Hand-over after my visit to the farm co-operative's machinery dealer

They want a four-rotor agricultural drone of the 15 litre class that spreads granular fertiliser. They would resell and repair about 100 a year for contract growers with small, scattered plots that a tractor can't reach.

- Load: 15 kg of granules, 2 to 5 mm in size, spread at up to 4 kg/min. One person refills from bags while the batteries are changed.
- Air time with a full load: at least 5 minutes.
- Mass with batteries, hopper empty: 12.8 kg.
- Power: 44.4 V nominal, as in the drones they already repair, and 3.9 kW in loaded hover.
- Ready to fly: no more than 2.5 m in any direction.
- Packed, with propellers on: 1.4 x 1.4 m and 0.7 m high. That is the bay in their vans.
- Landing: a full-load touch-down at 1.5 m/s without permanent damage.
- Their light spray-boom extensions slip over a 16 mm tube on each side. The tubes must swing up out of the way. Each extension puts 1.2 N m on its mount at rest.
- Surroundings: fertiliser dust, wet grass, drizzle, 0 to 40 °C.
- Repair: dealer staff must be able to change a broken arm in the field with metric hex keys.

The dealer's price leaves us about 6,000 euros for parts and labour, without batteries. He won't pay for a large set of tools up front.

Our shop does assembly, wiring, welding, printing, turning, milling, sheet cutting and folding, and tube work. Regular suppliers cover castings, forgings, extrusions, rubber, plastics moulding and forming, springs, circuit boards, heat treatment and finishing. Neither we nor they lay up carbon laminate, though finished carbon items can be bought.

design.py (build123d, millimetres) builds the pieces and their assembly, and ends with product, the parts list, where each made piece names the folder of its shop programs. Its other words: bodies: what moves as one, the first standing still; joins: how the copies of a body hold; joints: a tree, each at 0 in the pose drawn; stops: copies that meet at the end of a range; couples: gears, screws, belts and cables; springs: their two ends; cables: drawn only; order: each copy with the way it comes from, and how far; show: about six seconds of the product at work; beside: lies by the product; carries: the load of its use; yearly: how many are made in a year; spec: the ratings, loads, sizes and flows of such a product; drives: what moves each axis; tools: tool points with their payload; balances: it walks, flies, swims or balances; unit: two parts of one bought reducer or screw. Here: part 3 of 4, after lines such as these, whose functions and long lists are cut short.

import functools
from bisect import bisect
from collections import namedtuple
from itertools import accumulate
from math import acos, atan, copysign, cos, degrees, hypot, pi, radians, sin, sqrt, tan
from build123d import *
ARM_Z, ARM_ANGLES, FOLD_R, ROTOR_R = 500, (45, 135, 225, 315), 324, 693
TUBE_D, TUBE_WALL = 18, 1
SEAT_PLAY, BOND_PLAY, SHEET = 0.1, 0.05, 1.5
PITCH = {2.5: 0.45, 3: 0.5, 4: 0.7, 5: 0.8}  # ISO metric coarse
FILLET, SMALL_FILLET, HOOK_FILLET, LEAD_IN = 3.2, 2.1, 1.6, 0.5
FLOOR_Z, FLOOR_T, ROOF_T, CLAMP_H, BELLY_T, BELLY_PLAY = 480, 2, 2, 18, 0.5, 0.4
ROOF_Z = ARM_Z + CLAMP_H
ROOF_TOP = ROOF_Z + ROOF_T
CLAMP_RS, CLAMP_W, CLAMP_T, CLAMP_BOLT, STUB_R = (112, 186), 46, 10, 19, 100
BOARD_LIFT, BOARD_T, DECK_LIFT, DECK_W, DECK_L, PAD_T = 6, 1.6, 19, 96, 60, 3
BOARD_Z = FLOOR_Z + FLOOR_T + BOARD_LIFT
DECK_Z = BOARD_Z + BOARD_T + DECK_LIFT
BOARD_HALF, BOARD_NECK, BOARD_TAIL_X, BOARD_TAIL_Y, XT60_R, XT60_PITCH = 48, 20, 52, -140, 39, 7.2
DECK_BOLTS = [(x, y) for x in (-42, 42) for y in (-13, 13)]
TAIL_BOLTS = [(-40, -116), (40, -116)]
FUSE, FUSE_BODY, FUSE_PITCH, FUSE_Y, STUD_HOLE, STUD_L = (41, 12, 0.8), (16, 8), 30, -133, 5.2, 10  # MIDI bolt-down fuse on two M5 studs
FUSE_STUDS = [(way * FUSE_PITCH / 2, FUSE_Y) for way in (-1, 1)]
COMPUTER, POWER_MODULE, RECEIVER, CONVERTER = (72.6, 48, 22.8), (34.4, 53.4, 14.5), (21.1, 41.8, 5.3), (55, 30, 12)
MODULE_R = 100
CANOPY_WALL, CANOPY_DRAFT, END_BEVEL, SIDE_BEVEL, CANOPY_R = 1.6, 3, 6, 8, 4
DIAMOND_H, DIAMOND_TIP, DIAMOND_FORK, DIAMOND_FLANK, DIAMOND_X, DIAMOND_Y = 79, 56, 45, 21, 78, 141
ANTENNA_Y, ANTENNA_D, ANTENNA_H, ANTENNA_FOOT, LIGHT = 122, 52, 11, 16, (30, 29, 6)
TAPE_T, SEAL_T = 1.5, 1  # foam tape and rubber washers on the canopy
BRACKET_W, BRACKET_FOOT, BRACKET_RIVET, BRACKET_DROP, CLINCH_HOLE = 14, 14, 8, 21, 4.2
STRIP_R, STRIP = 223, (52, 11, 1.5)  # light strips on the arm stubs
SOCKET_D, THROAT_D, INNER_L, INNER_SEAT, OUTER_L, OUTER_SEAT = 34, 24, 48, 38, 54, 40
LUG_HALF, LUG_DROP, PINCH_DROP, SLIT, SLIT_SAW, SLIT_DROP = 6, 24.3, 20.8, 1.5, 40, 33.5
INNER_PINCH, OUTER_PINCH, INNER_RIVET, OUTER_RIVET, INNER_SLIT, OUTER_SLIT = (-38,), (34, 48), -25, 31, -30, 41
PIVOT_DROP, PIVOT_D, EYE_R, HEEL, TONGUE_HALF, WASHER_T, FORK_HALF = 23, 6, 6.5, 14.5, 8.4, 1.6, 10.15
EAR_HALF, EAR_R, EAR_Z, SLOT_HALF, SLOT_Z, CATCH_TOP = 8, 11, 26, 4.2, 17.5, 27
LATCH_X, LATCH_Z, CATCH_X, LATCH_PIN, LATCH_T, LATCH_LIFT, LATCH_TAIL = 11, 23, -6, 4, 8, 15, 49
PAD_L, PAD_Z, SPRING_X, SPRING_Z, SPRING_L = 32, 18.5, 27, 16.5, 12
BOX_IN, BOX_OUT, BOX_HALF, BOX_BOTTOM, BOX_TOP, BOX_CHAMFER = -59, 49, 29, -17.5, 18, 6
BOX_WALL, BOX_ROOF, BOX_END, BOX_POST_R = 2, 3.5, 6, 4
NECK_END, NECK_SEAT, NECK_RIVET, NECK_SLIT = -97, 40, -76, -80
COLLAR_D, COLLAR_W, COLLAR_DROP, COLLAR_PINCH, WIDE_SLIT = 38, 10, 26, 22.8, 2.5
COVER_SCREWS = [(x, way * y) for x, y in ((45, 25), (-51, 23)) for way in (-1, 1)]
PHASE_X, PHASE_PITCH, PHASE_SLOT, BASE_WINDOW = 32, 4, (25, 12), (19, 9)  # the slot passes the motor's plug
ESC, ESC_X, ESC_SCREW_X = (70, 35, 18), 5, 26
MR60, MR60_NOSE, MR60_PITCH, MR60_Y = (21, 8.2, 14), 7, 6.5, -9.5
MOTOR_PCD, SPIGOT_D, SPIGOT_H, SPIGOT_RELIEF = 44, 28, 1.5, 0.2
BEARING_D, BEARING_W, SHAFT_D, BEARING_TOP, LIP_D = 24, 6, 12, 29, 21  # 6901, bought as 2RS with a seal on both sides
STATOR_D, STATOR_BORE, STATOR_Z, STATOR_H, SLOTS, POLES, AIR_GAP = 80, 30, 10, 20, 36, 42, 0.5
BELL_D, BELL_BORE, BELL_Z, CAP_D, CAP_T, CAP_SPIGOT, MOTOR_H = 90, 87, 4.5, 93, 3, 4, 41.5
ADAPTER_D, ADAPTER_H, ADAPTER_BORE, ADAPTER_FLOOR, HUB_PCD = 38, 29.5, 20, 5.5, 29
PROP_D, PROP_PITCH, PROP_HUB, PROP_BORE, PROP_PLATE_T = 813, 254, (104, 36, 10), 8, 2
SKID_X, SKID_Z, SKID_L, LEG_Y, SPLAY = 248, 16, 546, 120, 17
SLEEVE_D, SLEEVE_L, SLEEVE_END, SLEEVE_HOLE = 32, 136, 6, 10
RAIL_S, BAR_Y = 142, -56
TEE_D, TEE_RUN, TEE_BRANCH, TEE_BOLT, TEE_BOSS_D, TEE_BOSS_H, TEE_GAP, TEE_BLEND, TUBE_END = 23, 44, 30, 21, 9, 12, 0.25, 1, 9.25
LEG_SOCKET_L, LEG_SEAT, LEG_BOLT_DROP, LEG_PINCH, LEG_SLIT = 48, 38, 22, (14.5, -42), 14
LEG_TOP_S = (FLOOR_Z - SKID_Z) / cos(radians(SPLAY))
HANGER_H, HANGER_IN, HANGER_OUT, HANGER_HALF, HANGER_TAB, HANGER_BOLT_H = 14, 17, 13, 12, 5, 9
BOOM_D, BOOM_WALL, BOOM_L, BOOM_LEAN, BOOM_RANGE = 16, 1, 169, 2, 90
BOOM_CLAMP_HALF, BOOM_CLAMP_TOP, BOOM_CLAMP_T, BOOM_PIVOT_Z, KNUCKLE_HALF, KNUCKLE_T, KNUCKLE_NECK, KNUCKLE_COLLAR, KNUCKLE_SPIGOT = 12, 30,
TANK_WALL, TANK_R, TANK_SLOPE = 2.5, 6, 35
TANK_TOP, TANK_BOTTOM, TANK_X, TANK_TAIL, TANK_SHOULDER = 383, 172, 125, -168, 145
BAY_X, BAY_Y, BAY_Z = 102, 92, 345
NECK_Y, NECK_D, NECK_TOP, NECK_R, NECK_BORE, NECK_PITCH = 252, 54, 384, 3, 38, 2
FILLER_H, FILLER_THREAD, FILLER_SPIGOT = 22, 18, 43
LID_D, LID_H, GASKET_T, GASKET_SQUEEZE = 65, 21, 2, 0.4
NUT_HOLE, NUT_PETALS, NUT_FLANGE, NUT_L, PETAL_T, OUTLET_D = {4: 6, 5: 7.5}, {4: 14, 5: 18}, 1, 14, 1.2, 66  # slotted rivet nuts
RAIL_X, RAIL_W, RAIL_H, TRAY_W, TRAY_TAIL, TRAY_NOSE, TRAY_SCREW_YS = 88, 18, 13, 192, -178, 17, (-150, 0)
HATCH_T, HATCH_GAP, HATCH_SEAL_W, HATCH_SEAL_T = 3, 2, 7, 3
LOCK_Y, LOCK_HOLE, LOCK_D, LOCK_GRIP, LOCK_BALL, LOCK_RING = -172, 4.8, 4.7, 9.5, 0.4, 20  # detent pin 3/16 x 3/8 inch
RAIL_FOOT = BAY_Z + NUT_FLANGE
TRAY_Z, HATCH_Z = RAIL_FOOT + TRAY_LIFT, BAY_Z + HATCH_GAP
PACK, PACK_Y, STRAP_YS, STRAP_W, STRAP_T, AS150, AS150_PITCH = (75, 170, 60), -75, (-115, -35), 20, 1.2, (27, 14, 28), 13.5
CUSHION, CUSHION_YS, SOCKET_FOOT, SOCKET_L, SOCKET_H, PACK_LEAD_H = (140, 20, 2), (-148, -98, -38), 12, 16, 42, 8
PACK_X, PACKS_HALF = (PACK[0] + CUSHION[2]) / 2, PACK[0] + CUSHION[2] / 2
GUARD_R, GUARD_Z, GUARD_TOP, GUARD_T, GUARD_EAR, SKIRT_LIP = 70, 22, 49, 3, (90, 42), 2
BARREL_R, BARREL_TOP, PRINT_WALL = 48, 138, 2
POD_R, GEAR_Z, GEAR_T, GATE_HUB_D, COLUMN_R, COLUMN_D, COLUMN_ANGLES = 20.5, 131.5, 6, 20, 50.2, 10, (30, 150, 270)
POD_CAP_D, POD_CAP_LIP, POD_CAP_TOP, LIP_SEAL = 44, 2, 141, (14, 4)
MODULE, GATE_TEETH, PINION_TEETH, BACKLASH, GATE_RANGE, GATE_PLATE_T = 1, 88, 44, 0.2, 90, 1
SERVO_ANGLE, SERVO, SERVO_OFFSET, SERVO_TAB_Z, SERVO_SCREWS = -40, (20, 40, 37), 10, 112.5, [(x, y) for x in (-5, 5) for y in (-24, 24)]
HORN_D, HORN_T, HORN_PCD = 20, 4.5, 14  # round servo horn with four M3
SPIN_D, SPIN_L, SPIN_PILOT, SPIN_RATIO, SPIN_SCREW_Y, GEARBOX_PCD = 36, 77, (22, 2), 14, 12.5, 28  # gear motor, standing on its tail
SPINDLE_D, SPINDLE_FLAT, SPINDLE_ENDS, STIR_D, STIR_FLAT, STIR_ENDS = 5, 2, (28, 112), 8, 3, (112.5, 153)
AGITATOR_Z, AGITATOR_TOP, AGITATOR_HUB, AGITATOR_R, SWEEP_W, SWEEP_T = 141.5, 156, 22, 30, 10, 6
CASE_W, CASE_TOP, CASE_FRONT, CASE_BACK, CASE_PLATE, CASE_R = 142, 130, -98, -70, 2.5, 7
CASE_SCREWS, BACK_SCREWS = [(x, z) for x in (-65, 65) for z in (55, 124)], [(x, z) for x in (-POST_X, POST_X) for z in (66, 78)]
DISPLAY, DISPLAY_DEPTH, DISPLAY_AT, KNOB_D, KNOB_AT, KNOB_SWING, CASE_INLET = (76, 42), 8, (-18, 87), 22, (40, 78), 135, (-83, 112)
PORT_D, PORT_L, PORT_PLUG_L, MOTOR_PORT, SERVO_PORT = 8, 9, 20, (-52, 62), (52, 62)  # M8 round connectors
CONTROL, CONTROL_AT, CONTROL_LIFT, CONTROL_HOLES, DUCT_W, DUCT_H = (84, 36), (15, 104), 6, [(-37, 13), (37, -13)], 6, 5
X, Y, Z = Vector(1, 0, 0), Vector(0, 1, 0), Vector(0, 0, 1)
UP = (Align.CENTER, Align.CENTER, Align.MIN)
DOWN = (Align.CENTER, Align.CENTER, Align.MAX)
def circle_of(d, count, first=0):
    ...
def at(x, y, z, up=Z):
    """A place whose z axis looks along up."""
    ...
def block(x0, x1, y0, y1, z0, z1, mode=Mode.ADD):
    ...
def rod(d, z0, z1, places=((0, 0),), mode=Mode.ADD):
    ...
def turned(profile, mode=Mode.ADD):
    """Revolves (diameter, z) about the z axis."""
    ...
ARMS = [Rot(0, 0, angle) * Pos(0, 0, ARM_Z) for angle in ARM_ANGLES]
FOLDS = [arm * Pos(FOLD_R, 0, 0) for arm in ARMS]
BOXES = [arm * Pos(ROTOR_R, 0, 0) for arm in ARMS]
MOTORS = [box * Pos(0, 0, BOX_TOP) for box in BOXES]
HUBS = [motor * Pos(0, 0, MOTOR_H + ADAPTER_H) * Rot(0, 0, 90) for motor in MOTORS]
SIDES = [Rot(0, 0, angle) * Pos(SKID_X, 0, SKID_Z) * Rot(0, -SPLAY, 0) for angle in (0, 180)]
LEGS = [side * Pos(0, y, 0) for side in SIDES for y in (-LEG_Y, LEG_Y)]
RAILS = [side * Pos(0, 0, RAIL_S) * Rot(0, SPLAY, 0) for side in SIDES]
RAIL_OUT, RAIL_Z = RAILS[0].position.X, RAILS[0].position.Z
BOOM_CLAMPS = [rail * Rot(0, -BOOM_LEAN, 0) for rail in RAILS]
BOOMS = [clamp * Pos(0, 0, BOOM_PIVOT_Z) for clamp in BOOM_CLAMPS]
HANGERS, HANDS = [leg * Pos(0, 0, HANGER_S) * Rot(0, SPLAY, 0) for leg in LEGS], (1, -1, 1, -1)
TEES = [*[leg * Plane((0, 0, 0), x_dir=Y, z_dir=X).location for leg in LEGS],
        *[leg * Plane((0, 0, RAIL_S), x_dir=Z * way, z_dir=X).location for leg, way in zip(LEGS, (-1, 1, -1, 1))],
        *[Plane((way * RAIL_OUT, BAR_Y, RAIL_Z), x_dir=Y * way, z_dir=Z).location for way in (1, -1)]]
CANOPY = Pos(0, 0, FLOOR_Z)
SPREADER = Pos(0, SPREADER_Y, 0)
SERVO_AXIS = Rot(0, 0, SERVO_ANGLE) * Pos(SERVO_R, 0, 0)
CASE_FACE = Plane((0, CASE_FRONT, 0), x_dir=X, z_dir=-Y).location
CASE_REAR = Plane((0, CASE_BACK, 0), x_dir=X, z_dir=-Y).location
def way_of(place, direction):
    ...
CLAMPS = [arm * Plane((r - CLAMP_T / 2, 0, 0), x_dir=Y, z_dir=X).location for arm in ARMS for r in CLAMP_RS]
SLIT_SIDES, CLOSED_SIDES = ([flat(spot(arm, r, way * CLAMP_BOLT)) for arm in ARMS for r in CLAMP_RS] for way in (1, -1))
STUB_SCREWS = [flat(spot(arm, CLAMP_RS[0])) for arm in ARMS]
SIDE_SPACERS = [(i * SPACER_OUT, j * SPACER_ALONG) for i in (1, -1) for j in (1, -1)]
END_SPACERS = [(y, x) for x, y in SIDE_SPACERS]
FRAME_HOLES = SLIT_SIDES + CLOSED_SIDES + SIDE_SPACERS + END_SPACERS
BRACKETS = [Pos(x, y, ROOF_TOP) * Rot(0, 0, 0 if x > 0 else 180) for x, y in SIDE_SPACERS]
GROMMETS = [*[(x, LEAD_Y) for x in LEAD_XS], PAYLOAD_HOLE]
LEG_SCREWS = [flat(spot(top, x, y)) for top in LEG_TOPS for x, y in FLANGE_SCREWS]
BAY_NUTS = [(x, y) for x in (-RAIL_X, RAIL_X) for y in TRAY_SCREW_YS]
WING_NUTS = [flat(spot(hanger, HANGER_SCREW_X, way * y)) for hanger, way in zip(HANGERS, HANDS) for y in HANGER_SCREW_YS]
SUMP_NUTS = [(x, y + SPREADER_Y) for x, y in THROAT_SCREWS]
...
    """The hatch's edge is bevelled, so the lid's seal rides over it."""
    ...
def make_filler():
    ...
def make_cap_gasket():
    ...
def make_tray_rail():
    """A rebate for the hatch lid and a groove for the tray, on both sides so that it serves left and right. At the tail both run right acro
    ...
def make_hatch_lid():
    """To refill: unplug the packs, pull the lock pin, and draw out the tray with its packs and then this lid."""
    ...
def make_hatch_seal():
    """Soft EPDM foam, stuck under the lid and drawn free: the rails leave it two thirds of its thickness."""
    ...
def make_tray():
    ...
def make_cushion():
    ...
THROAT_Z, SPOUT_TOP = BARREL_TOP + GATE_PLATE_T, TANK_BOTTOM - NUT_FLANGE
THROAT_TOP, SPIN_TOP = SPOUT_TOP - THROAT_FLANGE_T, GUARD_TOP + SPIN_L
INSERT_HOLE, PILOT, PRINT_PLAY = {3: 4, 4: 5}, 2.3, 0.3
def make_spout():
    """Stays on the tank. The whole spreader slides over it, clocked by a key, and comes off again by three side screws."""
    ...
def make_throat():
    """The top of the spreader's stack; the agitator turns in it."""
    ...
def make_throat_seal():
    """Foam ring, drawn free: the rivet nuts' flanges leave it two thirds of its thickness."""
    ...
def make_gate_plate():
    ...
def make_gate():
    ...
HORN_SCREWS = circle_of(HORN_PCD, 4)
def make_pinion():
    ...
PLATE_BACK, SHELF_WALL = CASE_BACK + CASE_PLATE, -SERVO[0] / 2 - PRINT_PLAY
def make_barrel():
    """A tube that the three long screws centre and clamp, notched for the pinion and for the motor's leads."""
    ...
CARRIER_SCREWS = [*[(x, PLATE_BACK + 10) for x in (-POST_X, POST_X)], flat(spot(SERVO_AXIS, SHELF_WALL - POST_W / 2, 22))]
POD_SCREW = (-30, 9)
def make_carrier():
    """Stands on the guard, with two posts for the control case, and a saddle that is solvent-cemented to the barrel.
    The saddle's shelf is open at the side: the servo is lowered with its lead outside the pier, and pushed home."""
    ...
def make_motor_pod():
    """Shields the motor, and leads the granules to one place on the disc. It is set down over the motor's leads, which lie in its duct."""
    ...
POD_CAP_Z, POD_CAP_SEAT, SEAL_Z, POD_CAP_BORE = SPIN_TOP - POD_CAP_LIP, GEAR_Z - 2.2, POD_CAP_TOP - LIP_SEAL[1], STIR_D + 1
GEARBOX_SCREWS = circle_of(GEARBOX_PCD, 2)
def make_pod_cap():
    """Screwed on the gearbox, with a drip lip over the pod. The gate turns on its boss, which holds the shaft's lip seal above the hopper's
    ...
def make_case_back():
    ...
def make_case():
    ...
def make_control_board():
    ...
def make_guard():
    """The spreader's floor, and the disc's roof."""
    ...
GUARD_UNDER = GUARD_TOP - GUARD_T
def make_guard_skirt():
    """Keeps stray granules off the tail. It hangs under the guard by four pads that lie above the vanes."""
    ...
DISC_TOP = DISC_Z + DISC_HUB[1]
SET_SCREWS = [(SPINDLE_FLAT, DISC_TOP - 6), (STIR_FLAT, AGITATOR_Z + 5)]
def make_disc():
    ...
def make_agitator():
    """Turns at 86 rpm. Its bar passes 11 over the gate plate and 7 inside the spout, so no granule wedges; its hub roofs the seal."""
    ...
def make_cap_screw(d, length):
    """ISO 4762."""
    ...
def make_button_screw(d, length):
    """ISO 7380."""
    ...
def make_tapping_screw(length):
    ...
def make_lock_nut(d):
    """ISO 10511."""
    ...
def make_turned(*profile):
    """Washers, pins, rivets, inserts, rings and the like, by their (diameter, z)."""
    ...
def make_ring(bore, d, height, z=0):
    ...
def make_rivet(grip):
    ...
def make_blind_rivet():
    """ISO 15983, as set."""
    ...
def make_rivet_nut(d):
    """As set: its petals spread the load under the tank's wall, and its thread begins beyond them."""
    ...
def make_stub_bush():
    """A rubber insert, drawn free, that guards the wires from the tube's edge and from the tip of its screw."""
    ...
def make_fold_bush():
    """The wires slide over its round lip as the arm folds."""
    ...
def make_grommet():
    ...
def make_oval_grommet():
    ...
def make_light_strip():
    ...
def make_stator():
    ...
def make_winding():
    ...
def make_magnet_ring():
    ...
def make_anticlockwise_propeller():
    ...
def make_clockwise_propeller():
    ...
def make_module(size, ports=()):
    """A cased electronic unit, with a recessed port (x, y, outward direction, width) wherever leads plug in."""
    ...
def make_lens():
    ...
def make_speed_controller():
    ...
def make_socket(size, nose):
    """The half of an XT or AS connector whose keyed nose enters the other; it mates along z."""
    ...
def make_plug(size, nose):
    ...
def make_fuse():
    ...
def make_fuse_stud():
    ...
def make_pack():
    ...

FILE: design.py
def make_pack_socket():
    with BuildPart() as socket:
        add(make_socket((*AS150[:2], SOCKET_L), AS150_NOSE))
        block(-AS150[0] / 2, AS150[0] / 2, 0, AS150[1] / 2 + SOCKET_FOOT, -SOCKET_L / 2, -SOCKET_L / 4)
    return socket.part


def make_strap():
    under = SHEET + CUSHION[2]
    with BuildPart() as strap:
        with BuildSketch(Plane.XZ):
            with Locations((0, (PACK[2] - under) / 2)):
                RectangleRounded(2 * (PACKS_HALF + STRAP_T), PACK[2] + under + 2 * STRAP_T, 2 + STRAP_T)
                RectangleRounded(2 * PACKS_HALF, PACK[2] + under, 2, mode=Mode.SUBTRACT)
        extrude(amount=STRAP_W / 2, both=True)
        block(PACKS_HALF - 24, PACKS_HALF - 10, -STRAP_W / 2 - 3, STRAP_W / 2 + 3, PACK[2], PACK[2] + 4)
    return strap.part


def make_lock_pin():
    """It passes through the rail and the ears of tray and lid; its sprung ball keeps it in the rail."""
    tip, ball = -LOCK_GRIP - 6, 1.5
    with BuildPart() as pin:
        turned([(0, tip), (LOCK_D - 2, tip), (LOCK_D, tip + 1), (LOCK_D, 0), (8, 0), (8, 5), (0, 5)])
        with Locations((0, ball - LOCK_BALL - LOCK_D / 2, -LOCK_GRIP - 1)):
            Sphere(ball)
        with Locations((0, -LOCK_RING / 2, 2.5)):
            Torus(LOCK_RING / 2, 0.8)
    return pin.part


LID_Z = NECK_TOP + FILLER_H + GASKET_T - GASKET_SQUEEZE


def make_filler_cap():
    with BuildPart() as cap:
        turned([(0, 0), (NECK_D, 0), (NECK_D, 2.5 - LID_H), (LID_D, 2.5 - LID_H), (LID_D, 5 - LID_H), (LID_D - 3, 6 - LID_H), (LID_D - 3, 1.5), (LID_D - 5, 2.5), (0, 2.5)])
        with Locations((0, 0, 6 - LID_H)):
            with PolarLocations(LID_D / 2 - 1.5, 18):
                Box(2, 2, LID_H - 5, align=UP)
        rod(1.5, 0, 2.5, mode=Mode.SUBTRACT)
    return cap.part


def make_antenna():
    with BuildPart() as antenna:
        rod(ANTENNA_FOOT, TAPE_T, 3)
        with BuildPart(Plane.XY.offset(3)) as puck:
            Cylinder(ANTENNA_D / 2, ANTENNA_H - 3, align=UP)
            fillet(puck.edges().filter_by(GeomType.CIRCLE), 3.6)
    return antenna.part


def make_toggle_switch():
    with BuildPart() as switch:
        block(-6.5, 6.5, -4, 4, -13, -CANOPY_WALL)
        block(-5, 5, -0.4, 0.4, -18, -13)
        rod(6, -CANOPY_WALL, 5)
        rod(3, 5, 9)
        rod(5, 9, 14.5)
    return switch.part


def make_panel_nut(d, flats):
    with BuildPart() as nut:
        with BuildSketch():
            RegularPolygon(flats / 2, 6, major_radius=False)
            Circle(d / 2, mode=Mode.SUBTRACT)
        extrude(amount=2)
    return nut.part


PAYLOAD_CABLE_D = 5


def make_band(width):
    """Round a leg and the cable that lies on its outer side."""
    with BuildPart() as band:
        with BuildSketch():
            for grow, mode in ((1, Mode.ADD), (0, Mode.SUBTRACT)):
                with Locations((PAYLOAD_CABLE_D / 2 + 0.5, 0)):
                    SlotCenterToCenter(PAYLOAD_CABLE_D + 1, TUBE_D + 2 * grow, mode=mode)
        extrude(amount=width / 2, both=True)
    return band.part


def make_spin_motor():
    with BuildPart() as motor:
        pilot_d, pilot_top = SPIN_PILOT[0], SPIN_TOP + SPIN_PILOT[1]
        turned([(SPINDLE_D + 0.1, GUARD_TOP - 2.5), (13, GUARD_TOP - 2.5), (13, GUARD_TOP), (SPIN_D, GUARD_TOP), (SPIN_D, SPIN_TOP), (pilot_d, SPIN_TOP), (pilot_d, pilot_top),
                (STIR_D + 0.1, pilot_top), (STIR_D + 0.1, SPINDLE_ENDS[1]), (SPINDLE_D + 0.1, SPINDLE_ENDS[1])])
        rod(3, GUARD_TOP, GUARD_TOP + 5, [(0, -SPIN_SCREW_Y), (0, SPIN_SCREW_Y)], Mode.SUBTRACT)
        rod(3, SPIN_TOP - 6, SPIN_TOP, GEARBOX_SCREWS, Mode.SUBTRACT)
    return motor.part


def make_spindle(d, flat_at, ends, flat_ends):
    with BuildPart() as spindle:
        rod(d, *ends)
        block(-d, d, flat_at, d, *flat_ends, Mode.SUBTRACT)
    return spindle.part


def make_panel_socket():
    return make_turned((0, -PORT_L), (PORT_D, -PORT_L), (PORT_D, 0), (PORT_D + 3, 0), (PORT_D + 3, 2), (PORT_D, 2), (PORT_D, 8), (0, 8))


def make_lead_plug():
    return make_turned((PORT_D - 0.03, 2), (PORT_D + 2, 2), (PORT_D + 2, 12), (PORT_D - 1, PORT_PLUG_L), (0, PORT_PLUG_L), (0, 8), (PORT_D - 0.03, 8))


SERVO_TOP, SERVO_TAB_T = SERVO_TAB_Z + 10, 2.5

def make_servo():
    with BuildPart() as servo:
        with Locations((0, SERVO_OFFSET, SERVO_TOP)):
            Box(*SERVO, align=DOWN)
        with Locations((0, SERVO_OFFSET, SERVO_TAB_Z)):
            Box(SERVO[0] - 1, SERVO[1] + 15, SERVO_TAB_T, align=UP)
            with Locations(*SERVO_SCREWS):
                Cylinder(1.7, SERVO_TAB_T, align=UP, mode=Mode.SUBTRACT)
        rod(13, SERVO_TOP, SERVO_TOP + 3)
        rod(8.1, SERVO_TOP - 5, SERVO_TOP + 3, mode=Mode.SUBTRACT)
    return servo.part


def make_servo_output():
    """The shaft with the horn that is screwed onto its spline."""
    with BuildPart() as output:
        rod(8, SERVO_TOP - 5, GEAR_Z)
        rod(HORN_D, GEAR_Z - HORN_T, GEAR_Z)
        rod(3, GEAR_Z - HORN_T, GEAR_Z, HORN_SCREWS, Mode.SUBTRACT)
    return output.part


def make_display():
    with BuildPart() as display:
        Box(*DISPLAY, 2.5, align=UP)
        with Locations((0, 0, 2.5)):
            Box(DISPLAY[0] - 10, DISPLAY[1] - 12, 1, align=DOWN, mode=Mode.SUBTRACT)
        Box(DISPLAY[0] - 4.6, DISPLAY[1] - 3.6, DISPLAY_DEPTH, align=DOWN)
    return display.part


def make_display_glass():
    with BuildPart() as glass:
        Box(DISPLAY[0] - 10, DISPLAY[1] - 12, 0.6, align=UP)
    return glass.part


def make_knob():
    with BuildPart() as knob:
        turned([(6, 4), (KNOB_D, 4), (KNOB_D, 6), (KNOB_D - 4, 7), (KNOB_D - 6, 16), (0, 16), (0, 13), (6, 13)])
        with Locations((0, 0, 7.5)):
            with PolarLocations(KNOB_D / 2 - 1.7, 12):
                Cylinder(1.2, 9, align=UP, mode=Mode.SUBTRACT)
    return knob.part


# ================================================================ assembly
ALONG_ARM, ALONG_Y, FLIP = Rot(0, 90, 0), Rot(-90, 0, 0), Rot(180, 0, 0)
TRAY_TOP = TRAY_Z + SHEET
PACK_Z = TRAY_TOP + CUSHION[2]
RIVET_RS = (FOLD_R + INNER_RIVET, FOLD_R + OUTER_RIVET, ROTOR_R + NECK_RIVET)
PINCHES = [*[(FOLD_R + x, -PINCH_DROP) for x in INNER_PINCH + OUTER_PINCH], (ROTOR_R + NECK_END + COLLAR_W / 2, -COLLAR_PINCH)]
BEARING_ZS = (-SPIGOT_H, BEARING_TOP - BEARING_W)
XT60, XT60_NOSE, AS150_NOSE = (15.5, 8.2, 16), 7.5, 14
XT60_PLACES = [Rot(0, 0, angle) * Plane((BOARD_HALF, 0, BOARD_Z + BOARD_T + XT60[1] / 2), x_dir=Y, z_dir=X).location for angle in ARM_ANGLES]
AS150_PLACES = [Pos(way * PACK_X, PACK_Y - PACK[1] / 2 - SOCKET_FOOT - AS150[1] / 2, PACK_Z + SOCKET_H) for way in (-1, 1)]
CUSHIONS = [*[Pos(0, y, TRAY_TOP) for y in CUSHION_YS], Plane((-CUSHION[2] / 2, PACK_Y, PACK_Z + PACK[2] / 2), x_dir=Y, z_dir=X).location]
MR60_PLACES = [box * Plane((0, MR60_Y, BOX_BOTTOM + ESC[2] + MR60[1] / 2), x_dir=Y, z_dir=-X).location for box in BOXES]
PORTS = [SPREADER * at(-CASE_W / 2, *CASE_INLET, -X), *[SPREADER * at(x, PLATE_BACK, z, Y) for x, z in (MOTOR_PORT, SERVO_PORT)]]
RIVET_NUTS = [*[at(x, y, BAY_Z) for x, y in BAY_NUTS], *[at(x, y, TANK_BOTTOM, -Z) for x, y in SUMP_NUTS]]
COMPUTER_Z = DECK_Z + SHEET + PAD_T
CONTROL_PLACE = SPREADER * CASE_REAR * Pos(*CONTROL_AT, CONTROL_LIFT)
PINION_PLACE = SPREADER * SERVO_AXIS * Rot(0, 0, 180 / PINION_TEETH + SERVO_ANGLE * GATE_TEETH / PINION_TEETH)
KNOB = SPREADER * CASE_FACE * Pos(*KNOB_AT)
BAND_SS = (338, 288)
SPARE = Pos(-7, -658, 8)

if __name__ == "__main__":
    clamp, tee, sleeve, leg, leg_socket, bracket = make_root_clamp(), make_tee_half(), make_skid_sleeve(), make_leg(), make_leg_socket(), make_canopy_bracket()
    stub, outer_arm, inner_socket, outer_socket, latch, box, collar = make_arm_stub(), make_outer_arm(), make_inner_socket(), make_outer_socket(), make_latch(), make_motor_box(), make_collar()
    base, bell_cap, stator, winding, magnets, adapter, controller = make_motor_base(), make_bell_cap(), make_stator(), make_winding(), make_magnet_ring(), make_adapter(), make_speed_controller()
    anticlockwise, clockwise, nut, pack = make_anticlockwise_propeller(), make_clockwise_propeller(), make_lock_nut(3), make_pack()
    assembly = Compound(children=[
        Pos(0, 0, FLOOR_Z) * make_lower_plate(),  # Lower plate-1
        Pos(0, 0, FLOOR_Z - BELLY_T) * make_belly_cover(),  # Belly cover-1
        Pos(0, 0, ROOF_Z) * make_upper_plate(),  # Upper plate-1
        *[place * clamp for place in CLAMPS],  # Root clamp
        *[Pos(x, y, FLOOR_Z + FLOOR_T) * make_frame_spacer() for x, y in SIDE_SPACERS + END_SPACERS],  # Frame spacer
        *[at(x, y, FLOOR_Z, -Z) * make_button_screw(3, 8) for x, y in FRAME_HOLES],  # Floor screw
        *[Pos(x, y, ROOF_TOP) * make_cap_screw(3, 30) for x, y in SLIT_SIDES],  # Frame bolt
        *[Pos(x, y, ROOF_TOP) * make_button_screw(3, 8) for x, y in CLOSED_SIDES + END_SPACERS],  # Roof screw
        *[Pos(x, y, ROOF_TOP + SHEET) * make_button_screw(3, 10) for x, y in SIDE_SPACERS],  # Bracket screw
        *[Pos(x, y, ROOF_Z) * make_button_screw(3, 5) for x, y in STUB_SCREWS],  # Stub screw
        Pos(0, 0, BOARD_Z) * make_power_board(),  # Power board-1
        *[Pos(x, y, BOARD_Z) * make_fuse_stud() for x, y in FUSE_STUDS],  # Fuse stud
        Pos(0, FUSE_Y, BOARD_Z + BOARD_T) * make_fuse(),  # Main fuse-1
        *[Pos(x, y, BOARD_Z + BOARD_T + FUSE[2]) * make_lock_nut(5) for x, y in FUSE_STUDS],  # Fuse nut
        *[Pos(x, y, FLOOR_Z + FLOOR_T) * make_board_spacer() for x, y in DECK_BOLTS + TAIL_BOLTS],  # Board spacer
        *[Pos(x, y, BOARD_Z + BOARD_T) * make_deck_spacer() for x, y in DECK_BOLTS],  # Deck spacer
        Pos(0, 0, DECK_Z) * make_deck(),  # Deck-1
        *[Pos(x, y, DECK_Z + SHEET) * make_cap_screw(3, 35) for x, y in DECK_BOLTS],  # Deck bolt
        *[Pos(x, y, BOARD_Z + BOARD_T) * make_cap_screw(3, 16) for x, y in TAIL_BOLTS],  # Board bolt
        *[at(x, y, FLOOR_Z, -Z) * nut for x, y in DECK_BOLTS + TAIL_BOLTS],  # Board nut
        *[place * make_socket((*XT60[:2], 9), XT60_NOSE) for place in XT60_PLACES],  # Arm socket
        *[place * make_plug(XT60, XT60_NOSE) for place in XT60_PLACES],  # Arm plug
        *[Pos(x, y, FLOOR_Z) * make_grommet() for x, y in GROMMETS],  # Grommet
        Pos(0, 0, DECK_Z + SHEET) * make_damping_pad(),  # Damping pad-1
        Pos(0, 0, COMPUTER_Z) * make_module(COMPUTER, [port for way in (-1, 1) for port in ((way * COMPUTER[0] / 2, 0, 0, 38), (0, way * COMPUTER[1] / 2, 90, 38))]),  # Flight computer-1
        Pos(-MODULE_R, 0, ROOF_TOP) * make_module(POWER_MODULE, [(POWER_MODULE[0] / 2, 0, 0, 40)]),  # Power module-1
        Pos(MODULE_R, 0, ROOF_TOP) * make_module(RECEIVER, [(-RECEIVER[0] / 2, 0, 0, 20)]),  # Receiver-1
        Pos(0, -MODULE_R, ROOF_TOP) * make_module(CONVERTER, [(0, CONVERTER[1] / 2, 90, 44)]),  # Converter-1
        CANOPY * make_canopy(),  # Canopy-1
        *[place * bracket for place in BRACKETS],  # Canopy bracket
        *[place * Pos(-BRACKET_RIVET, 0, SHEET) * make_blind_rivet() for place in BRACKETS],  # Bracket rivet
        *[place * BRACKET_SEAT * FLIP * make_turned((3, -0.9), (CLINCH_HOLE, -0.9), (CLINCH_HOLE, 0), (6.3, 0), (6.3, 1.5), (3, 1.5)) for place in BRACKETS],  # Clinch nut
        *[CANOPY * place * make_ring(3, 7, SEAL_T) for place in CANOPY_SCREWS],  # Canopy washer
        *[CANOPY * place * Pos(0, 0, SEAL_T) * make_button_screw(3, 8) for place in CANOPY_SCREWS],  # Canopy screw
        CANOPY * Pos(0, ANTENNA_Y, DIAMOND_H) * make_antenna_pad(),  # Antenna pad-1
        CANOPY * Pos(0, ANTENNA_Y, DIAMOND_H) * make_antenna(),  # Antenna-1
        CANOPY * LIGHT_PLACE * make_light_pad(),  # Light pad-1
        CANOPY * LIGHT_PLACE * Pos(0, 0, TAPE_T) * make_module(LIGHT),  # Status light-1
        CANOPY * LIGHT_PLACE * Pos(0, 0, TAPE_T + LIGHT[2]) * make_lens(),  # Light lens-1
        CANOPY * SWITCH * make_toggle_switch(),  # Main switch-1
        CANOPY * SWITCH * make_ring(6, 10, SEAL_T),  # Switch washer-1
        CANOPY * SWITCH * Pos(0, 0, SEAL_T) * make_panel_nut(6, 8),  # Switch nut-1

        *[arm * Pos(STUB_R, 0, 0) * ALONG_ARM * stub for arm in ARMS],  # Arm stub
        *[arm * at(STUB_R, 0, 0, -X) * make_stub_bush() for arm in ARMS],  # Stub bush
        *[arm * Pos(STRIP_R, 0, 0) * ALONG_ARM * Rot(0, 0, 90 - 90 * hand) * make_light_strip() for arm, hand in zip(ARMS, HANDS)],  # Light strip
        *[fold * inner_socket for fold in FOLDS],  # Inner socket
        *[fold * outer_socket for fold in FOLDS],  # Outer socket
        *[fold * at(way * LEAD_IN, 0, 0, X * way) * make_fold_bush() for fold in FOLDS for way in (-1, 1)],  # Fold bush
        *[fold * at(0, -SOCKET_D / 2, -PIVOT_DROP, Y) * make_hinge_pin() for fold in FOLDS],  # Hinge pin
        *[fold * at(0, way * TONGUE_HALF, -PIVOT_DROP, Y * way) * make_ring(6.4, 12, WASHER_T) for fold in FOLDS for way in (-1, 1)],  # Hinge washer
        *[fold * at(0, PIN_L - SOCKET_D / 2, -PIVOT_DROP, Y) * make_ring(3.2, 9, 0.8) for fold in FOLDS],  # Pin washer
        *[fold * at(0, PIN_L - SOCKET_D / 2 + 0.8, -PIVOT_DROP, Y) * make_button_screw(3, 8) for fold in FOLDS],  # Pin screw
        *[fold * latch for fold in FOLDS],  # Latch
        *[fold * Pos(SPRING_X, 0, SPRING_Z) * make_latch_spring() for fold in FOLDS],  # Latch spring
        *[fold * at(x, -EAR_HALF, LATCH_Z, Y) * make_ring(0, LATCH_PIN, 2 * EAR_HALF) for fold in FOLDS for x in (CATCH_X, LATCH_X)],  # Latch pin
        *[arm * Pos(OUTER_ARM_R, 0, 0) * ALONG_ARM * outer_arm for arm in ARMS],  # Outer arm
        *[arm * at(r, way * SOCKET_D / 2, 0, Y * way) * make_blind_rivet() for arm in ARMS for r in RIVET_RS for way in (1, -1)],  # Arm rivet
        *[arm * at(r, LUG_HALF, z, Y) * make_cap_screw(3, 12) for arm in ARMS for r, z in PINCHES],  # Pinch screw
        *[place * box for place in BOXES],  # Motor box
        *[place * Pos(NECK_END + COLLAR_W / 2, 0, 0) * collar for place in BOXES],  # Collar
        *[motor * Pos(PHASE_X, 0, 0) * make_oval_grommet() for motor in MOTORS],  # Phase grommet
        *[place * Pos(0, 0, BOX_BOTTOM - SHEET) * make_box_cover() for place in BOXES],  # Box cover
        *[place * at(x, y, BOX_BOTTOM - SHEET, -Z) * make_button_screw(3, 8) for place in BOXES for x, y in COVER_SCREWS],  # Cover screw
        *[place * Pos(ESC_X, 0, BOX_BOTTOM) * controller for place in BOXES],  # Speed controller
        *[place * make_socket((*MR60[:2], 10), MR60_NOSE) for place in MR60_PLACES],  # Phase socket
        *[place * make_plug(MR60, MR60_NOSE) for place in MR60_PLACES],  # Phase plug
        *[place * at(x, y, BOX_BOTTOM - SHEET, -Z) * make_button_screw(3, 6) for place in BOXES for x, y in ESC_SCREWS],  # Controller screw

        *[motor * base for motor in MOTORS],  # Motor base
        *[motor * at(x, y, -BOX_ROOF, -Z) * make_cap_screw(4, 10) for motor in MOTORS for x, y in MOTOR_SCREWS],  # Motor screw
        *[motor * Pos(0, 0, STATOR_Z) * stator for motor in MOTORS],  # Stator
        *[motor * Pos(0, 0, STATOR_Z) * winding for motor in MOTORS],  # Winding
        *[motor * Pos(0, 0, z) * make_ring(16.4, BEARING_D, BEARING_W) for motor in MOTORS for z in BEARING_ZS],  # Bearing outer ring
        *[motor * Pos(0, 0, z) * make_ring(SHAFT_D, 15.8, BEARING_W) for motor in MOTORS for z in BEARING_ZS],  # Bearing inner ring
        *[motor * Pos(0, 0, BEARING_W - SPIGOT_H) * make_outer_spacer() for motor in MOTORS],  # Outer spacer
        *[motor * Pos(0, 0, BEARING_W - SPIGOT_H) * make_inner_spacer() for motor in MOTORS],  # Inner spacer
        *[motor * make_motor_shaft() for motor in MOTORS],  # Motor shaft
        *[motor * at(0, 0, -SPIGOT_H, -Z) * make_ring(5.3, 15, 1.2) for motor in MOTORS],  # Shaft washer
        *[motor * at(0, 0, -SPIGOT_H - 1.2, -Z) * make_button_screw(5, 10) for motor in MOTORS],  # Shaft screw
        *[motor * bell_cap for motor in MOTORS],  # Bell cap
        *[motor * Pos(0, 0, BELL_Z) * make_bell_ring() for motor in MOTORS],  # Bell ring
        *[motor * Pos(0, 0, STATOR_Z) * magnets for motor in MOTORS],  # Magnet ring
        *[motor * Pos(0, 0, MOTOR_H) * adapter for motor in MOTORS[::2]],  # Bright adapter
        *[motor * Pos(0, 0, MOTOR_H) * adapter for motor in MOTORS[1::2]],  # Black adapter
        *[motor * Pos(x, y, MOTOR_H + ADAPTER_FLOOR) * make_cap_screw(3, 12) for motor in MOTORS for x, y in circle_of(HUB_PCD, 4)],  # Adapter screw
        *[hub * anticlockwise for hub in HUBS[::2]],  # Anticlockwise propeller
        *[hub * clockwise for hub in HUBS[1::2]],  # Clockwise propeller
        *[hub * Pos(0, 0, PROP_HUB[2]) * make_clamp_plate() for hub in HUBS],  # Clamp plate
        *[hub * Pos(x, y, PROP_HUB[2] + PROP_PLATE_T) * make_cap_screw(4, 20) for hub in HUBS for x, y in PROP_SCREWS],  # Propeller screw

        *[place * Pos(0, 0, LEG_TOP_S) * leg_socket for place in LEGS],  # Leg socket
        *[Pos(x, y, FLOOR_Z + FLOOR_T) * make_button_screw(4, 10) for x, y in LEG_SCREWS],  # Socket screw
        *[place * Pos(0, 0, TUBE_END) * leg for place in LEGS],  # Leg
        *[place * at(0, TEE_D / 2, LEG_TOP_S - LEG_BOLT_DROP, Y) * make_button_screw(3, 30) for place in LEGS],  # Leg bolt
        *[place * at(0, -TEE_D / 2, LEG_TOP_S - LEG_BOLT_DROP, -Y) * nut for place in LEGS],  # Leg nut
        *[place * at(LEG_PINCH[0], LUG_HALF, LEG_TOP_S + LEG_PINCH[1], Y) * make_cap_screw(3, 12) for place in LEGS],  # Leg pinch screw
        *[side * Pos(0, -SKID_L / 2, 0) * ALONG_Y * make_skid() for side in SIDES],  # Skid
        *[side * at(0, way * (SKID_L / 2 + SLEEVE_END - SLEEVE_L), 0, Y * way) * sleeve for side in SIDES for way in (-1, 1)],  # Skid sleeve
        *[rail * Pos(0, -RAIL_L / 2, 0) * ALONG_Y * make_side_rail() for rail in RAILS],  # Side rail
        Pos(-BAR_L / 2, BAR_Y, RAIL_Z) * ALONG_ARM * make_cross_bar(),  # Cross bar-1
        *[place * Rot(0, turn, 0) * tee for place in TEES for turn in (0, 180)],  # Tee half
        *[place * Pos(0, y, TEE_BOSS_H) * make_button_screw(3, 30) for place in TEES for y in (0, TEE_BOLT)],  # Tee bolt
        *[place * at(0, y, -TEE_BOSS_H, -Z) * nut for place in TEES for y in (0, TEE_BOLT)],  # Tee nut
        *[place * make_right_hanger() for place in HANGERS[::2]],  # Right hanger
        *[place * make_left_hanger() for place in HANGERS[1::2]],  # Left hanger
        *[place * at(HANGER_BOLT_X, -hand * HANGER_HALF, HANGER_BOLT_H, -Y * hand) * make_button_screw(3, 30) for place, hand in zip(HANGERS, HANDS)],  # Hanger bolt
        *[place * at(HANGER_BOLT_X, hand * HANGER_HALF, HANGER_BOLT_H, Y * hand) * nut for place, hand in zip(HANGERS, HANDS)],  # Hanger nut
        *[place * make_boom_clamp() for place in BOOM_CLAMPS],  # Boom clamp
        *[place * at(BOOM_CLAMP_HALF, BOOM_BOLT_Y, 0, X) * make_button_screw(3, 30) for place in BOOM_CLAMPS],  # Boom clamp bolt
        *[place * at(-BOOM_CLAMP_HALF, BOOM_BOLT_Y, 0, -X) * nut for place in BOOM_CLAMPS],  # Boom clamp nut
        *[place * make_boom_knuckle() for place in BOOMS],  # Boom knuckle
        *[place * Pos(0, 0, KNUCKLE_SEAT) * make_boom_stub() for place in BOOMS],  # Boom stub
        *[place * at(0, BOOM_D / 2, KNUCKLE_SEAT + KNUCKLE_SPIGOT / 2, Y) * make_rivet(BOOM_D) for place in BOOMS],  # Boom rivet
        *[place * at(0, -KNUCKLE_T / 2, 0, -Y) * make_ring(5.3, 10, 1) for place in BOOMS],  # Boom washer
        *[place * at(0, -KNUCKLE_T / 2 - 1, 0, -Y) * make_cap_screw(5, 25) for place in BOOMS],  # Boom bolt
        *[place * at(0, BOOM_CLAMP_T - KNUCKLE_T / 2, 0, Y) * make_lock_nut(5) for place in BOOMS],  # Boom nut
        LEGS[3] * Pos(0, 0, BAND_SS[0]) * make_band(20),  # Cable band-1
        LEGS[3] * Pos(0, 0, BAND_SS[1]) * make_band(7),  # Cable tie-1

        Pos() * make_tank(),  # Tank-1
        *[place * make_rivet_nut(4) for place in RIVET_NUTS],  # Rivet nut
        *[Pos(x, y, TANK_TOP) * make_rivet_nut(5) for x, y in WING_NUTS],  # Wing rivet nut
        *[Pos(x, y, TANK_TOP + NUT_FLANGE + HANGER_TAB) * make_button_screw(5, 16) for x, y in WING_NUTS],  # Tank screw
        Pos(0, NECK_Y, NECK_TOP) * make_filler(),  # Filler-1
        Pos(0, NECK_Y, LID_Z - GASKET_T) * make_cap_gasket(),  # Cap gasket-1
        Pos(0, NECK_Y, LID_Z) * make_filler_cap(),  # Filler cap-1
        *[Pos(x, 0, RAIL_FOOT) * make_tray_rail() for x in (-RAIL_X, RAIL_X)],  # Tray rail
        Pos(0, 0, HATCH_Z) * make_hatch_lid(),  # Hatch lid-1
        Pos(0, 0, HATCH_Z - HATCH_SEAL_T) * make_hatch_seal(),  # Hatch seal-1
        Pos(0, 0, TRAY_Z) * make_tray(),  # Tray-1
        *[Pos(x, y, RAIL_FOOT + RAIL_H) * make_button_screw(4, 25) for x, y in BAY_NUTS],  # Tray screw
        Pos(RAIL_X, LOCK_Y, RAIL_FOOT + RAIL_H) * make_lock_pin(),  # Lock pin-1
        *[place * make_cushion() for place in CUSHIONS],  # Cushion
        *[Pos(way * PACK_X, PACK_Y, PACK_Z) * pack for way in (-1, 1)],  # Pack
        *[place * make_pack_socket() for place in AS150_PLACES],  # Pack socket
        *[place * make_plug(AS150, AS150_NOSE) for place in AS150_PLACES],  # Battery plug
        *[Pos(0, y, PACK_Z) * make_strap() for y in STRAP_YS],  # Strap

        SPREADER * make_spout(),  # Spout-1
        SPREADER * Pos(0, 0, SPOUT_TOP) * make_throat_seal(),  # Throat seal-1
        *[at(x, y, THROAT_TOP, -Z) * make_cap_screw(4, 16) for x, y in SUMP_NUTS],  # Throat screw
        SPREADER * make_throat(),  # Throat-1
        *[SPREADER * place * make_ring(4, INSERT_HOLE[4], 8, -8) for place in [*[at(x, y, THROAT_Z, -Z) for x, y in COLUMNS], *NECK_SCREWS]],  # Throat insert
        *[SPREADER * place * make_cap_screw(4, 12) for place in NECK_SCREWS],  # Neck screw
        SPREADER * Pos(0, 0, BARREL_TOP) * make_gate_plate(),  # Gate plate-1
        SPREADER * Pos(0, 0, GEAR_Z) * make_gate(),  # Gate-1
        SPREADER * make_barrel(),  # Barrel-1
        SPREADER * make_motor_pod(),  # Motor pod-1
        SPREADER * make_pod_cap(),  # Pod cap-1
        *[SPREADER * Pos(x, y, POD_CAP_SEAT) * make_button_screw(3, 8) for x, y in GEARBOX_SCREWS],  # Pod cap screw

        SPREADER * make_ring(STIR_D - 0.3, LIP_SEAL[0] + 0.2, LIP_SEAL[1], SEAL_Z),  # Lip seal-1
        SPREADER * make_carrier(),  # Carrier-1
        SPREADER * Pos(0, 0, GUARD_UNDER) * make_guard(),  # Guard-1
        SPREADER * make_guard_skirt(),  # Guard skirt-1
        *[SPREADER * Pos(x, y, GUARD_UNDER) * make_ring(4, INSERT_HOLE[4], 8, -8) for x, y in SKIRT_SCREWS],  # Skirt insert
        *[SPREADER * Pos(x, y, GUARD_TOP) * make_cap_screw(4, 10) for x, y in SKIRT_SCREWS],  # Skirt screw
        *[SPREADER * at(x, y, GUARD_UNDER, -Z) * make_tapping_screw(13) for x, y in (*CARRIER_SCREWS, POD_SCREW)],  # Guard screw
        *[SPREADER * at(x, y, GUARD_UNDER, -Z) * make_cap_screw(4, 100) for x, y in COLUMNS],  # Barrel screw
        SPREADER * make_spin_motor(),  # Disc motor-1
        SPREADER * make_spindle(SPINDLE_D, SPINDLE_FLAT, SPINDLE_ENDS, (SPINDLE_ENDS[0], DISC_TOP)),  # Disc motor shaft-1
        SPREADER * make_spindle(STIR_D, STIR_FLAT, STIR_ENDS, (AGITATOR_Z, STIR_ENDS[1])),  # Agitator shaft-1
        *[SPREADER * at(0, y, GUARD_UNDER, -Z) * make_button_screw(3, 6) for y in (-SPIN_SCREW_Y, SPIN_SCREW_Y)],  # Disc motor screw
        SPREADER * make_disc(),  # Disc-1
        SPREADER * make_agitator(),  # Agitator-1
        *[SPREADER * at(0, y + 6, z, Y) * make_ring(3, INSERT_HOLE[3], 4, -4) for y, z in SET_SCREWS],  # Hub insert
        *[SPREADER * at(0, y + 6, z, Y) * make_ring(0, 3, 6, -6) for y, z in SET_SCREWS],  # Set screw
        SPREADER * SERVO_AXIS * make_servo(),  # Servo-1
        PINION_PLACE * make_servo_output(),  # Servo output-1
        *[SPREADER * SERVO_AXIS * Pos(x, y + SERVO_OFFSET, SERVO_TAB_Z + SERVO_TAB_T) * make_tapping_screw(9.5) for x, y in SERVO_SCREWS],  # Servo screw
        PINION_PLACE * Pos(0, 0, GEAR_Z) * make_pinion(),  # Pinion-1
        *[PINION_PLACE * Pos(x, y, GEAR_Z + GEAR_T) * make_button_screw(3, 10) for x, y in HORN_SCREWS],  # Pinion screw
        SPREADER * make_case_back(),  # Case back-1
        *[SPREADER * at(x, CASE_BACK, z, -Y) * make_tapping_screw(13) for x, z in BACK_SCREWS],  # Back screw
        SPREADER * make_case(),  # Control case-1
        *[SPREADER * at(x, PLATE_BACK, z, Y) * make_tapping_screw(13) for x, z in CASE_SCREWS],  # Case screw
        *[port * make_panel_socket() for port in PORTS],  # Panel socket
        *[port * at(0, 0, -wall, -Z) * make_panel_nut(PORT_D, 10) for port, wall in zip(PORTS, (PRINT_WALL, CASE_PLATE, CASE_PLATE))],  # Socket nut
        *[port * make_lead_plug() for port in PORTS],  # Lead plug
        CONTROL_PLACE * make_control_board(),  # Control board-1
        *[CONTROL_PLACE * Pos(x, y, BOARD_T) * make_tapping_screw(9.5) for x, y in CONTROL_HOLES],  # Control screw
        SPREADER * CASE_FACE * Pos(*DISPLAY_AT) * make_display(),  # Display-1
        SPREADER * CASE_FACE * Pos(*DISPLAY_AT, 1.5) * make_display_glass(),  # Display glass-1
        KNOB * make_turned((0, -11), (17, -11), (17, -PRINT_WALL), (7, -PRINT_WALL), (7, 3.5), (6.05, 3.5), (6.05, -8), (0, -8)),  # Potentiometer-1
        KNOB * make_ring(0, 6, 21, -8),  # Potentiometer shaft-1
        KNOB * make_panel_nut(7, 10),  # Potentiometer nut-1
        KNOB * make_knob(),  # Knob-1
        SPARE * FLIP * Pos(0, 0, -PROP_HUB[2]) * anticlockwise,  # Spare propeller-1
    ])


# ================================================================ product
BLACK, DARK, RED, YELLOW, BRIGHT = "#17181a anodised aluminium", "#26282c anodised aluminium", "#d81e32 plastic", "#e0b020 plastic", "aluminium"
AL, HARD_AL, BLACK_PLASTIC = "aluminium 6061-T6", "aluminium 7075-T6", "black plastic"
MADE = {
    "Lower plate": (HARD_AL, BLACK), "Upper plate": (HARD_AL, BLACK), "Deck": (AL, BLACK), "Root clamp": (AL, BLACK), "Frame spacer": (AL, BRIGHT),
    "Board spacer": ("acetal (POM)", "white plastic"), "Deck spacer": ("acetal (POM)", "white plastic"), "Damping pad": ("foam", "grey foam"),
    "Power board": ("FR4", "green plastic"), "Control board": ("FR4", "green plastic"), "Canopy": ("ASA", RED), "Canopy bracket": ("aluminium 5052-H32", BRIGHT),
    "Arm stub": (HARD_AL, DARK), "Outer arm": (HARD_AL, DARK), "Inner socket": (HARD_AL, BLACK), "Outer socket": (HARD_AL, BLACK), "Latch": (HARD_AL, BLACK),
    "Hinge pin": ("stainless steel 420", "stainless steel"), "Latch spring": ("stainless steel 304", "stainless steel"), "Motor box": (AL, BLACK), "Collar": (AL, BLACK), "Box cover": (AL, BLACK),
    "Motor base": (AL, BLACK), "Outer spacer": (AL, BRIGHT), "Inner spacer": (AL, BRIGHT), "Motor shaft": ("stainless steel 420", "stainless steel"), "Bell cap": (AL, BLACK),
    "Bell ring": ("mild steel S235", "#17181a paint"), "Bright adapter": (AL, BRIGHT), "Black adapter": (AL, BLACK), "Clamp plate": (AL, BLACK),
    "Leg socket": (AL, BLACK), "Leg": (HARD_AL, BLACK), "Skid": (HARD_AL, BLACK), "Skid sleeve": ("foam", "#303032 rubber"), "Side rail": (HARD_AL, BLACK), "Cross bar": (HARD_AL, BLACK),
    "Tee half": ("PA6-GF30", BLACK_PLASTIC), "Right hanger": (AL, BLACK), "Left hanger": (AL, BLACK), "Boom clamp": (AL, BLACK), "Boom knuckle": (AL, BLACK), "Boom stub": (AL, BRIGHT),
    "Tank": ("HDPE", "#eef0ec plastic"), "Cap gasket": ("rubber EPDM", "black rubber"), "Tray rail": ("acetal (POM)", BLACK_PLASTIC), "Tray": (AL, BLACK), "Cushion": ("foam", "#17181a rubber"),
    "Throat": ("ASA", RED), "Throat seal": ("foam", "black foam"), "Gate plate": ("stainless steel 304", "stainless steel"), "Gate": ("acetal (POM)", "white plastic"),
    "Pinion": ("acetal (POM)", "white plastic"), "Barrel": ("ASA", RED), "Guard": ("ASA", RED), "Disc": ("ASA", RED), "Agitator": ("ASA", BLACK_PLASTIC), "Control case": ("ASA", RED),
    "Motor pod": ("ASA", RED), "Case back": ("ASA", RED), "Carrier": ("ASA", RED), "Filler": ("HDPE", "#eef0ec plastic"), "Antenna pad": ("foam", "grey foam"), "Light pad": ("foam", "grey foam"),
    "Belly cover": ("PC", BLACK_PLASTIC), "Spout": ("ASA", RED), "Pod cap": ("acetal (POM)", "white plastic"), "Guard skirt": ("ASA", RED),
    "Hatch lid": ("ASA", "#eef0ec plastic"), "Hatch seal": ("foam", "grey foam")}
STANDARD = {
    "ISO4762 M3x30": ["Frame bolt"], "ISO4762 M3x35": ["Deck bolt"], "ISO4762 M3x16": ["Board bolt"],
    "ISO4762 M3x12": ["Pinch screw", "Leg pinch screw", "Adapter screw"], "ISO4762 M4x10": ["Motor screw", "Skirt screw"], "ISO4762 M4x12": ["Neck screw"],
    "ISO4762 M4x16": ["Throat screw"], "ISO4762 M4x20": ["Propeller screw"], "ISO4762 M4x100": ["Barrel screw"], "ISO4762 M5x25": ["Boom bolt"],
    "ISO7380 M3x5": ["Stub screw"], "ISO7380 M3x6": ["Controller screw", "Disc motor screw"], "ISO7380 M3x10": ["Pinion screw", "Bracket screw"],
    "ISO7380 M3x8": ["Floor screw", "Roof screw", "Canopy screw", "Pin screw", "Cover screw", "Pod cap screw"], "ISO7380 M3x30": ["Leg bolt", "Hanger bolt", "Tee bolt", "Boom clamp bolt"],
    "ISO7380 M4x10": ["Socket screw"], "ISO7380 M4x25": ["Tray screw"], "ISO7380 M5x10": ["Shaft screw"], "ISO7380 M5x16": ["Tank screw"],
    "ISO10511 M3": ["Board nut", "Leg nut", "Hanger nut", "Tee nut", "Boom clamp nut"], "ISO7040 M5": ["Boom nut", "Fuse nut"], "CLINCH M3": ["Clinch nut"], "ISO4026 M3x6": ["Set screw"],
    "NYLON M6": ["Hinge washer"], "NYLON M5": ["Boom washer"], "ISO2338 4x16": ["Latch pin"], "RIVET 3x16": ["Boom rivet"],
    "BEARING 6901": ["Bearing outer ring", "Bearing inner ring"], "INSERT M4x8": ["Throat insert", "Skirt insert"], "INSERT M3x4": ["Hub insert"],
    "TAPPING 2.9x9.5": ["Servo screw", "Control screw"], "TAPPING 2.9x13": ["Case screw", "Back screw", "Guard screw"]}


def unit(name, material, finish, grams, *threads, **more):
    return {"bought": name, "material": material, "finish": finish, "grams": grams, **({"threads": list(threads)} if threads else {}), **more}


def thread(d, start, end, male=False, pitch=None):
    return {"male": male, "d": d, "pitch": pitch or PITCH[d], "from": list(start), "to": list(end)}


STATOR_NAME, PACK_NAME = "wound stator 80 x 20, 36 slots, varnished, 100 rpm/V, 44 V 60 A", "LiPo pack 6S 22.2 V 12 Ah 25C with protection board, thermistor and AS150U socket, 150 A"
SPIN_NAME = "planetary gearbox motor 36 x 77, 14:1, 12 V 14 W, 0.06 N m at 1200 rpm on its tail shaft"
SERVO_NAME, ESC_NAME = "waterproof servo 40 x 20 with round metal horn, 5 V, 2 N m, 180 degrees", "brushless speed controller 6-14S 80 A, potted, with current telemetry and MR60 socket"
LIGHT_NAME, BLIND_RIVET = "status LED module 5 V 1 W", unit("blind rivet ISO 15983 3 x 8, closed end", "stainless steel", "stainless steel", 0.5, set=True)
DISPLAY_NAME, POT_NAME, PROP_NAME = "LED panel display 76 x 42, 5 V", "potentiometer 10k, 16 mm, 270 degrees with detents", "carbon propeller 32 x 10, "
UNITS = {
    "Stator": unit(STATOR_NAME, "steel", "steel", 175), "Winding": unit(STATOR_NAME, "copper", "copper", 95),
    "Magnet ring": unit("rotor magnet ring 81 x 87 x 20, 42 poles, N45SH", "steel", "nickel", 85),
    "Speed controller": unit(ESC_NAME, "aluminium", DARK, 80, *[thread(3, (x - ESC_X, y, 0), (x - ESC_X, y, 6)) for x, y in ESC_SCREWS]),
    "Phase socket": unit(ESC_NAME, "PA6", YELLOW, 4), "Phase plug": unit("MR60 plug, three poles, 60 A", "PA6", YELLOW, 4), "Arm rivet": BLIND_RIVET, "Bracket rivet": BLIND_RIVET,
    "Anticlockwise propeller": unit(PROP_NAME + "anticlockwise", "carbon fibre", "#202226 plastic", 120), "Clockwise propeller": unit(PROP_NAME + "clockwise", "carbon fibre", "#202226 plastic", 120),
    "Spare propeller": unit(PROP_NAME + "anticlockwise", "carbon fibre", "#202226 plastic", 120),
    "Flight computer": unit("flight computer with gyros, accelerometers and barometer, 5 V 5 W", "aluminium", DARK, 85), "Power module": unit("power module 11-52 V to 5 V 3 A with fuse", "aluminium", DARK, 42),
    "Receiver": unit("radio receiver 2.4 GHz, 5 V", "ABS", BLACK_PLASTIC, 4), "Converter": unit("DC converter 20-60 V to 12 V 5 A with fuse", "aluminium", DARK, 35),
    "Antenna": unit("satellite antenna with compass, 5 V", "ABS", "#f0ece0 plastic", 25), "Status light": unit(LIGHT_NAME, "ABS", BLACK_PLASTIC, 9), "Light lens": unit(LIGHT_NAME, "PC", "#dfe6ee plastic", 1),
    "Light strip": unit("self-adhesive LED strip 52 x 11, sealed, 12 V 1 W", "silicone", "#d8d070 plastic", 1.5),
    "Main switch": unit("sealed changeover toggle switch with locking lever, 60 V 1 A", "steel", "nickel", 5, thread(6, (0, 0, -CANOPY_WALL), (0, 0, 5), True, 0.75)),
    "Switch nut": unit("panel nut M6 x 0.75", "steel", "nickel", 0.4, thread(6, (0, 0, 0), (0, 0, 2), pitch=0.75)),
    "Canopy washer": unit("EPDM washer 3 x 7 x 1", "rubber", "black rubber", 0.05), "Switch washer": unit("EPDM washer 6 x 10 x 1", "rubber", "black rubber", 0.1),
    "Main fuse": unit("MIDI bolt-down fuse 58 V 150 A", "copper", BLACK_PLASTIC, 5),
    "Fuse stud": unit("solder-in board stud M5 x 10, 150 A", "brass", "tin", 2.3, thread(5, (0, 0, STUD_L), (0, 0, BOARD_T), True)),
    "Stub bush": unit("rubber bush for tube 30 x 1.2", "rubber", "black rubber", 2), "Fold bush": unit("round-edged wire bush 21 x 24 x 8", "ABS", BLACK_PLASTIC, 0.9),
    "Arm socket": unit("XT60PW board socket 60 A", "PA6", YELLOW, 4), "Arm plug": unit("XT60 plug 60 A", "PA6", YELLOW, 4),
    "Battery plug": unit("AS150U anti-spark plug, two poles, 7 mm contacts, 150 A, 200 A peak", "PA6", YELLOW, 16),
    "Pack": unit(PACK_NAME, "lithium polymer", "#1478e6 plastic", 1540), "Pack socket": unit(PACK_NAME, "PA6", YELLOW, 16),
    "Lock pin": unit("ball detent pin 3/16 x 3/8 inch with pull ring", "stainless steel", "stainless steel", 5),
    "Strap": unit("hook-and-loop strap 20 x 500 with buckle", "fabric", "black fabric", 8), "Grommet": unit("rubber grommet 6.6 x 9.5", "rubber", "black rubber", 0.4),
    "Phase grommet": unit("oval rubber grommet 15 x 5", "rubber", "black rubber", 0.5), "Lip seal": unit("shaft lip seal 8 x 14 x 4, FKM", "rubber", "black rubber", 1),
    "Panel socket": unit("keyed M8 panel socket, three poles, 4 A, IP67", "brass", "nickel", 5, thread(PORT_D, (0, 0, -PORT_L), (0, 0, 0), True, 0.5)),
    "Socket nut": unit("panel nut M8 x 0.5", "brass", "nickel", 0.6, thread(PORT_D, (0, 0, 0), (0, 0, 2), pitch=0.5)), "Lead plug": unit("keyed M8 snap-on plug, three poles, 4 A, IP67", "PA6", BLACK_PLASTIC, 2),
    "Cable band": unit("hook-and-loop cable band 20", "fabric", "#c01e2c fabric", 1), "Cable tie": unit("hook-and-loop cable band 7", "fabric", "white fabric", 0.5),
    **{name: unit(f"slotted rivet nut M{d} for plastics", "aluminium", BRIGHT, grams, thread(d, (0, 0, -TANK_WALL - PETAL_T), (0, 0, -NUT_L)), set=True) for name, d, grams in (("Rivet nut", 4, 1), ("Wing rivet nut", 5, 1.7))},
    "Filler cap": unit("vented filler cap M54 x 2", "PP", "white plastic", 19, thread(NECK_D, (0, 0, -GASKET_T), (0, 0, 2.5 - LID_H), pitch=NECK_PITCH)),
    "Pin washer": unit("washer DIN 9021 M3", "stainless steel", "stainless steel", 0.4),
    "Shaft washer": unit("washer DIN 9021 M5", "stainless steel", "stainless steel", 1.5),
    "Disc motor": unit(SPIN_NAME, "steel", "zinc steel", 275, *[thread(3, (0, y, GUARD_TOP), (0, y, GUARD_TOP + 5)) for y in (-SPIN_SCREW_Y, SPIN_SCREW_Y)],
                       *[thread(3, (x, y, SPIN_TOP), (x, y, SPIN_TOP - 6)) for x, y in GEARBOX_SCREWS]),
    "Disc motor shaft": unit(SPIN_NAME, "steel", "steel", 13), "Agitator shaft": unit(SPIN_NAME, "stainless steel", "stainless steel", 15),
    "Servo": unit(SERVO_NAME, "PA6", BLACK_PLASTIC, 52), "Servo output": unit(SERVO_NAME, "aluminium", BRIGHT, 6, *[thread(3, (x, y, GEAR_Z), (x, y, GEAR_Z - HORN_T)) for x, y in HORN_SCREWS]),
    "Display": unit(DISPLAY_NAME, "ABS", "#55585a plastic", 20), "Display glass": unit(DISPLAY_NAME, "PC", "#0c0c14 plastic", 2),
    "Potentiometer": unit(POT_NAME, "steel", "zinc steel", 6, thread(7, (0, 0, -PRINT_WALL), (0, 0, 3.5), True, 0.75)), "Potentiometer shaft": unit(POT_NAME, "aluminium", BRIGHT, 2),
    "Potentiometer nut": unit("panel nut M7 x 0.75", "steel", "zinc steel", 0.6, thread(7, (0, 0, 0), (0, 0, 2), pitch=0.75)), "Knob": unit("knob 22 for a knurled 6 mm shaft", "ABS", BLACK_PLASTIC, 3)}
PIECES = {**{name: {"folder": "adapter" if "adapter" in name else name.lower().replace(" ", "_"), "material": material, "finish": finish} for name, (material, finish) in MADE.items()},
          **{name: {"bought": size} for size, names in STANDARD.items() for name in names}, **UNITS}
PIECES["Filler"]["threads"] = [thread(NECK_D, (0, 0, FILLER_H), (0, 0, FILLER_H - FILLER_THREAD), True, NECK_PITCH)]
for bright in ("Propeller screw", "Pinch screw", "Pin screw", "Cover screw", "Tray screw", "Neck screw"):
    PIECES[bright]["finish"] = "stainless steel"
PIECES["Skirt screw"]["finish"] = "blackened steel"
FOUR = range(4)


def copies(name, *numbers):
    return [f"{name}-{n}" for n in numbers]


def every(name, count):
    return copies(name, *range(1, count + 1))


def of(k, name, count=1, *which):
    """The copies that belong to the k-th arm, leg or side, where each has count of them."""
    return copies(name, *[k * count + n + 1 for n in which or range(count)])


def one(k, name, count=1, which=0):
    return of(k, name, count, which)[0]


def handed(k, even, odd):
    return f"{odd if k % 2 else even}-{k // 2 + 1}"


def put(what, way, travel, place=Pos(), **more):
    return {"put": [what] if isinstance(what, str) else what, "from": [round(v, 6) for v in way_of(place, way)], "travel": travel, **more}


def group(name, first, *steps):
    return {"group": name, "steps": [{"put": [first]}, *steps]}


def hinge(name, on, place, axis, **more):
    return {"name": name, "type": "hinge", "on": on, "moves": name, "at": list(place.position), "axis": list(way_of(place, axis)), **more}


ADAPTERS = [handed(k, "Bright adapter", "Black adapter") for k in FOUR]
PROPELLERS = [handed(k, "Anticlockwise propeller", "Clockwise propeller") for k in FOUR]
HANGER_NAMES = [handed(k, "Right hanger", "Left hanger") for k in FOUR]
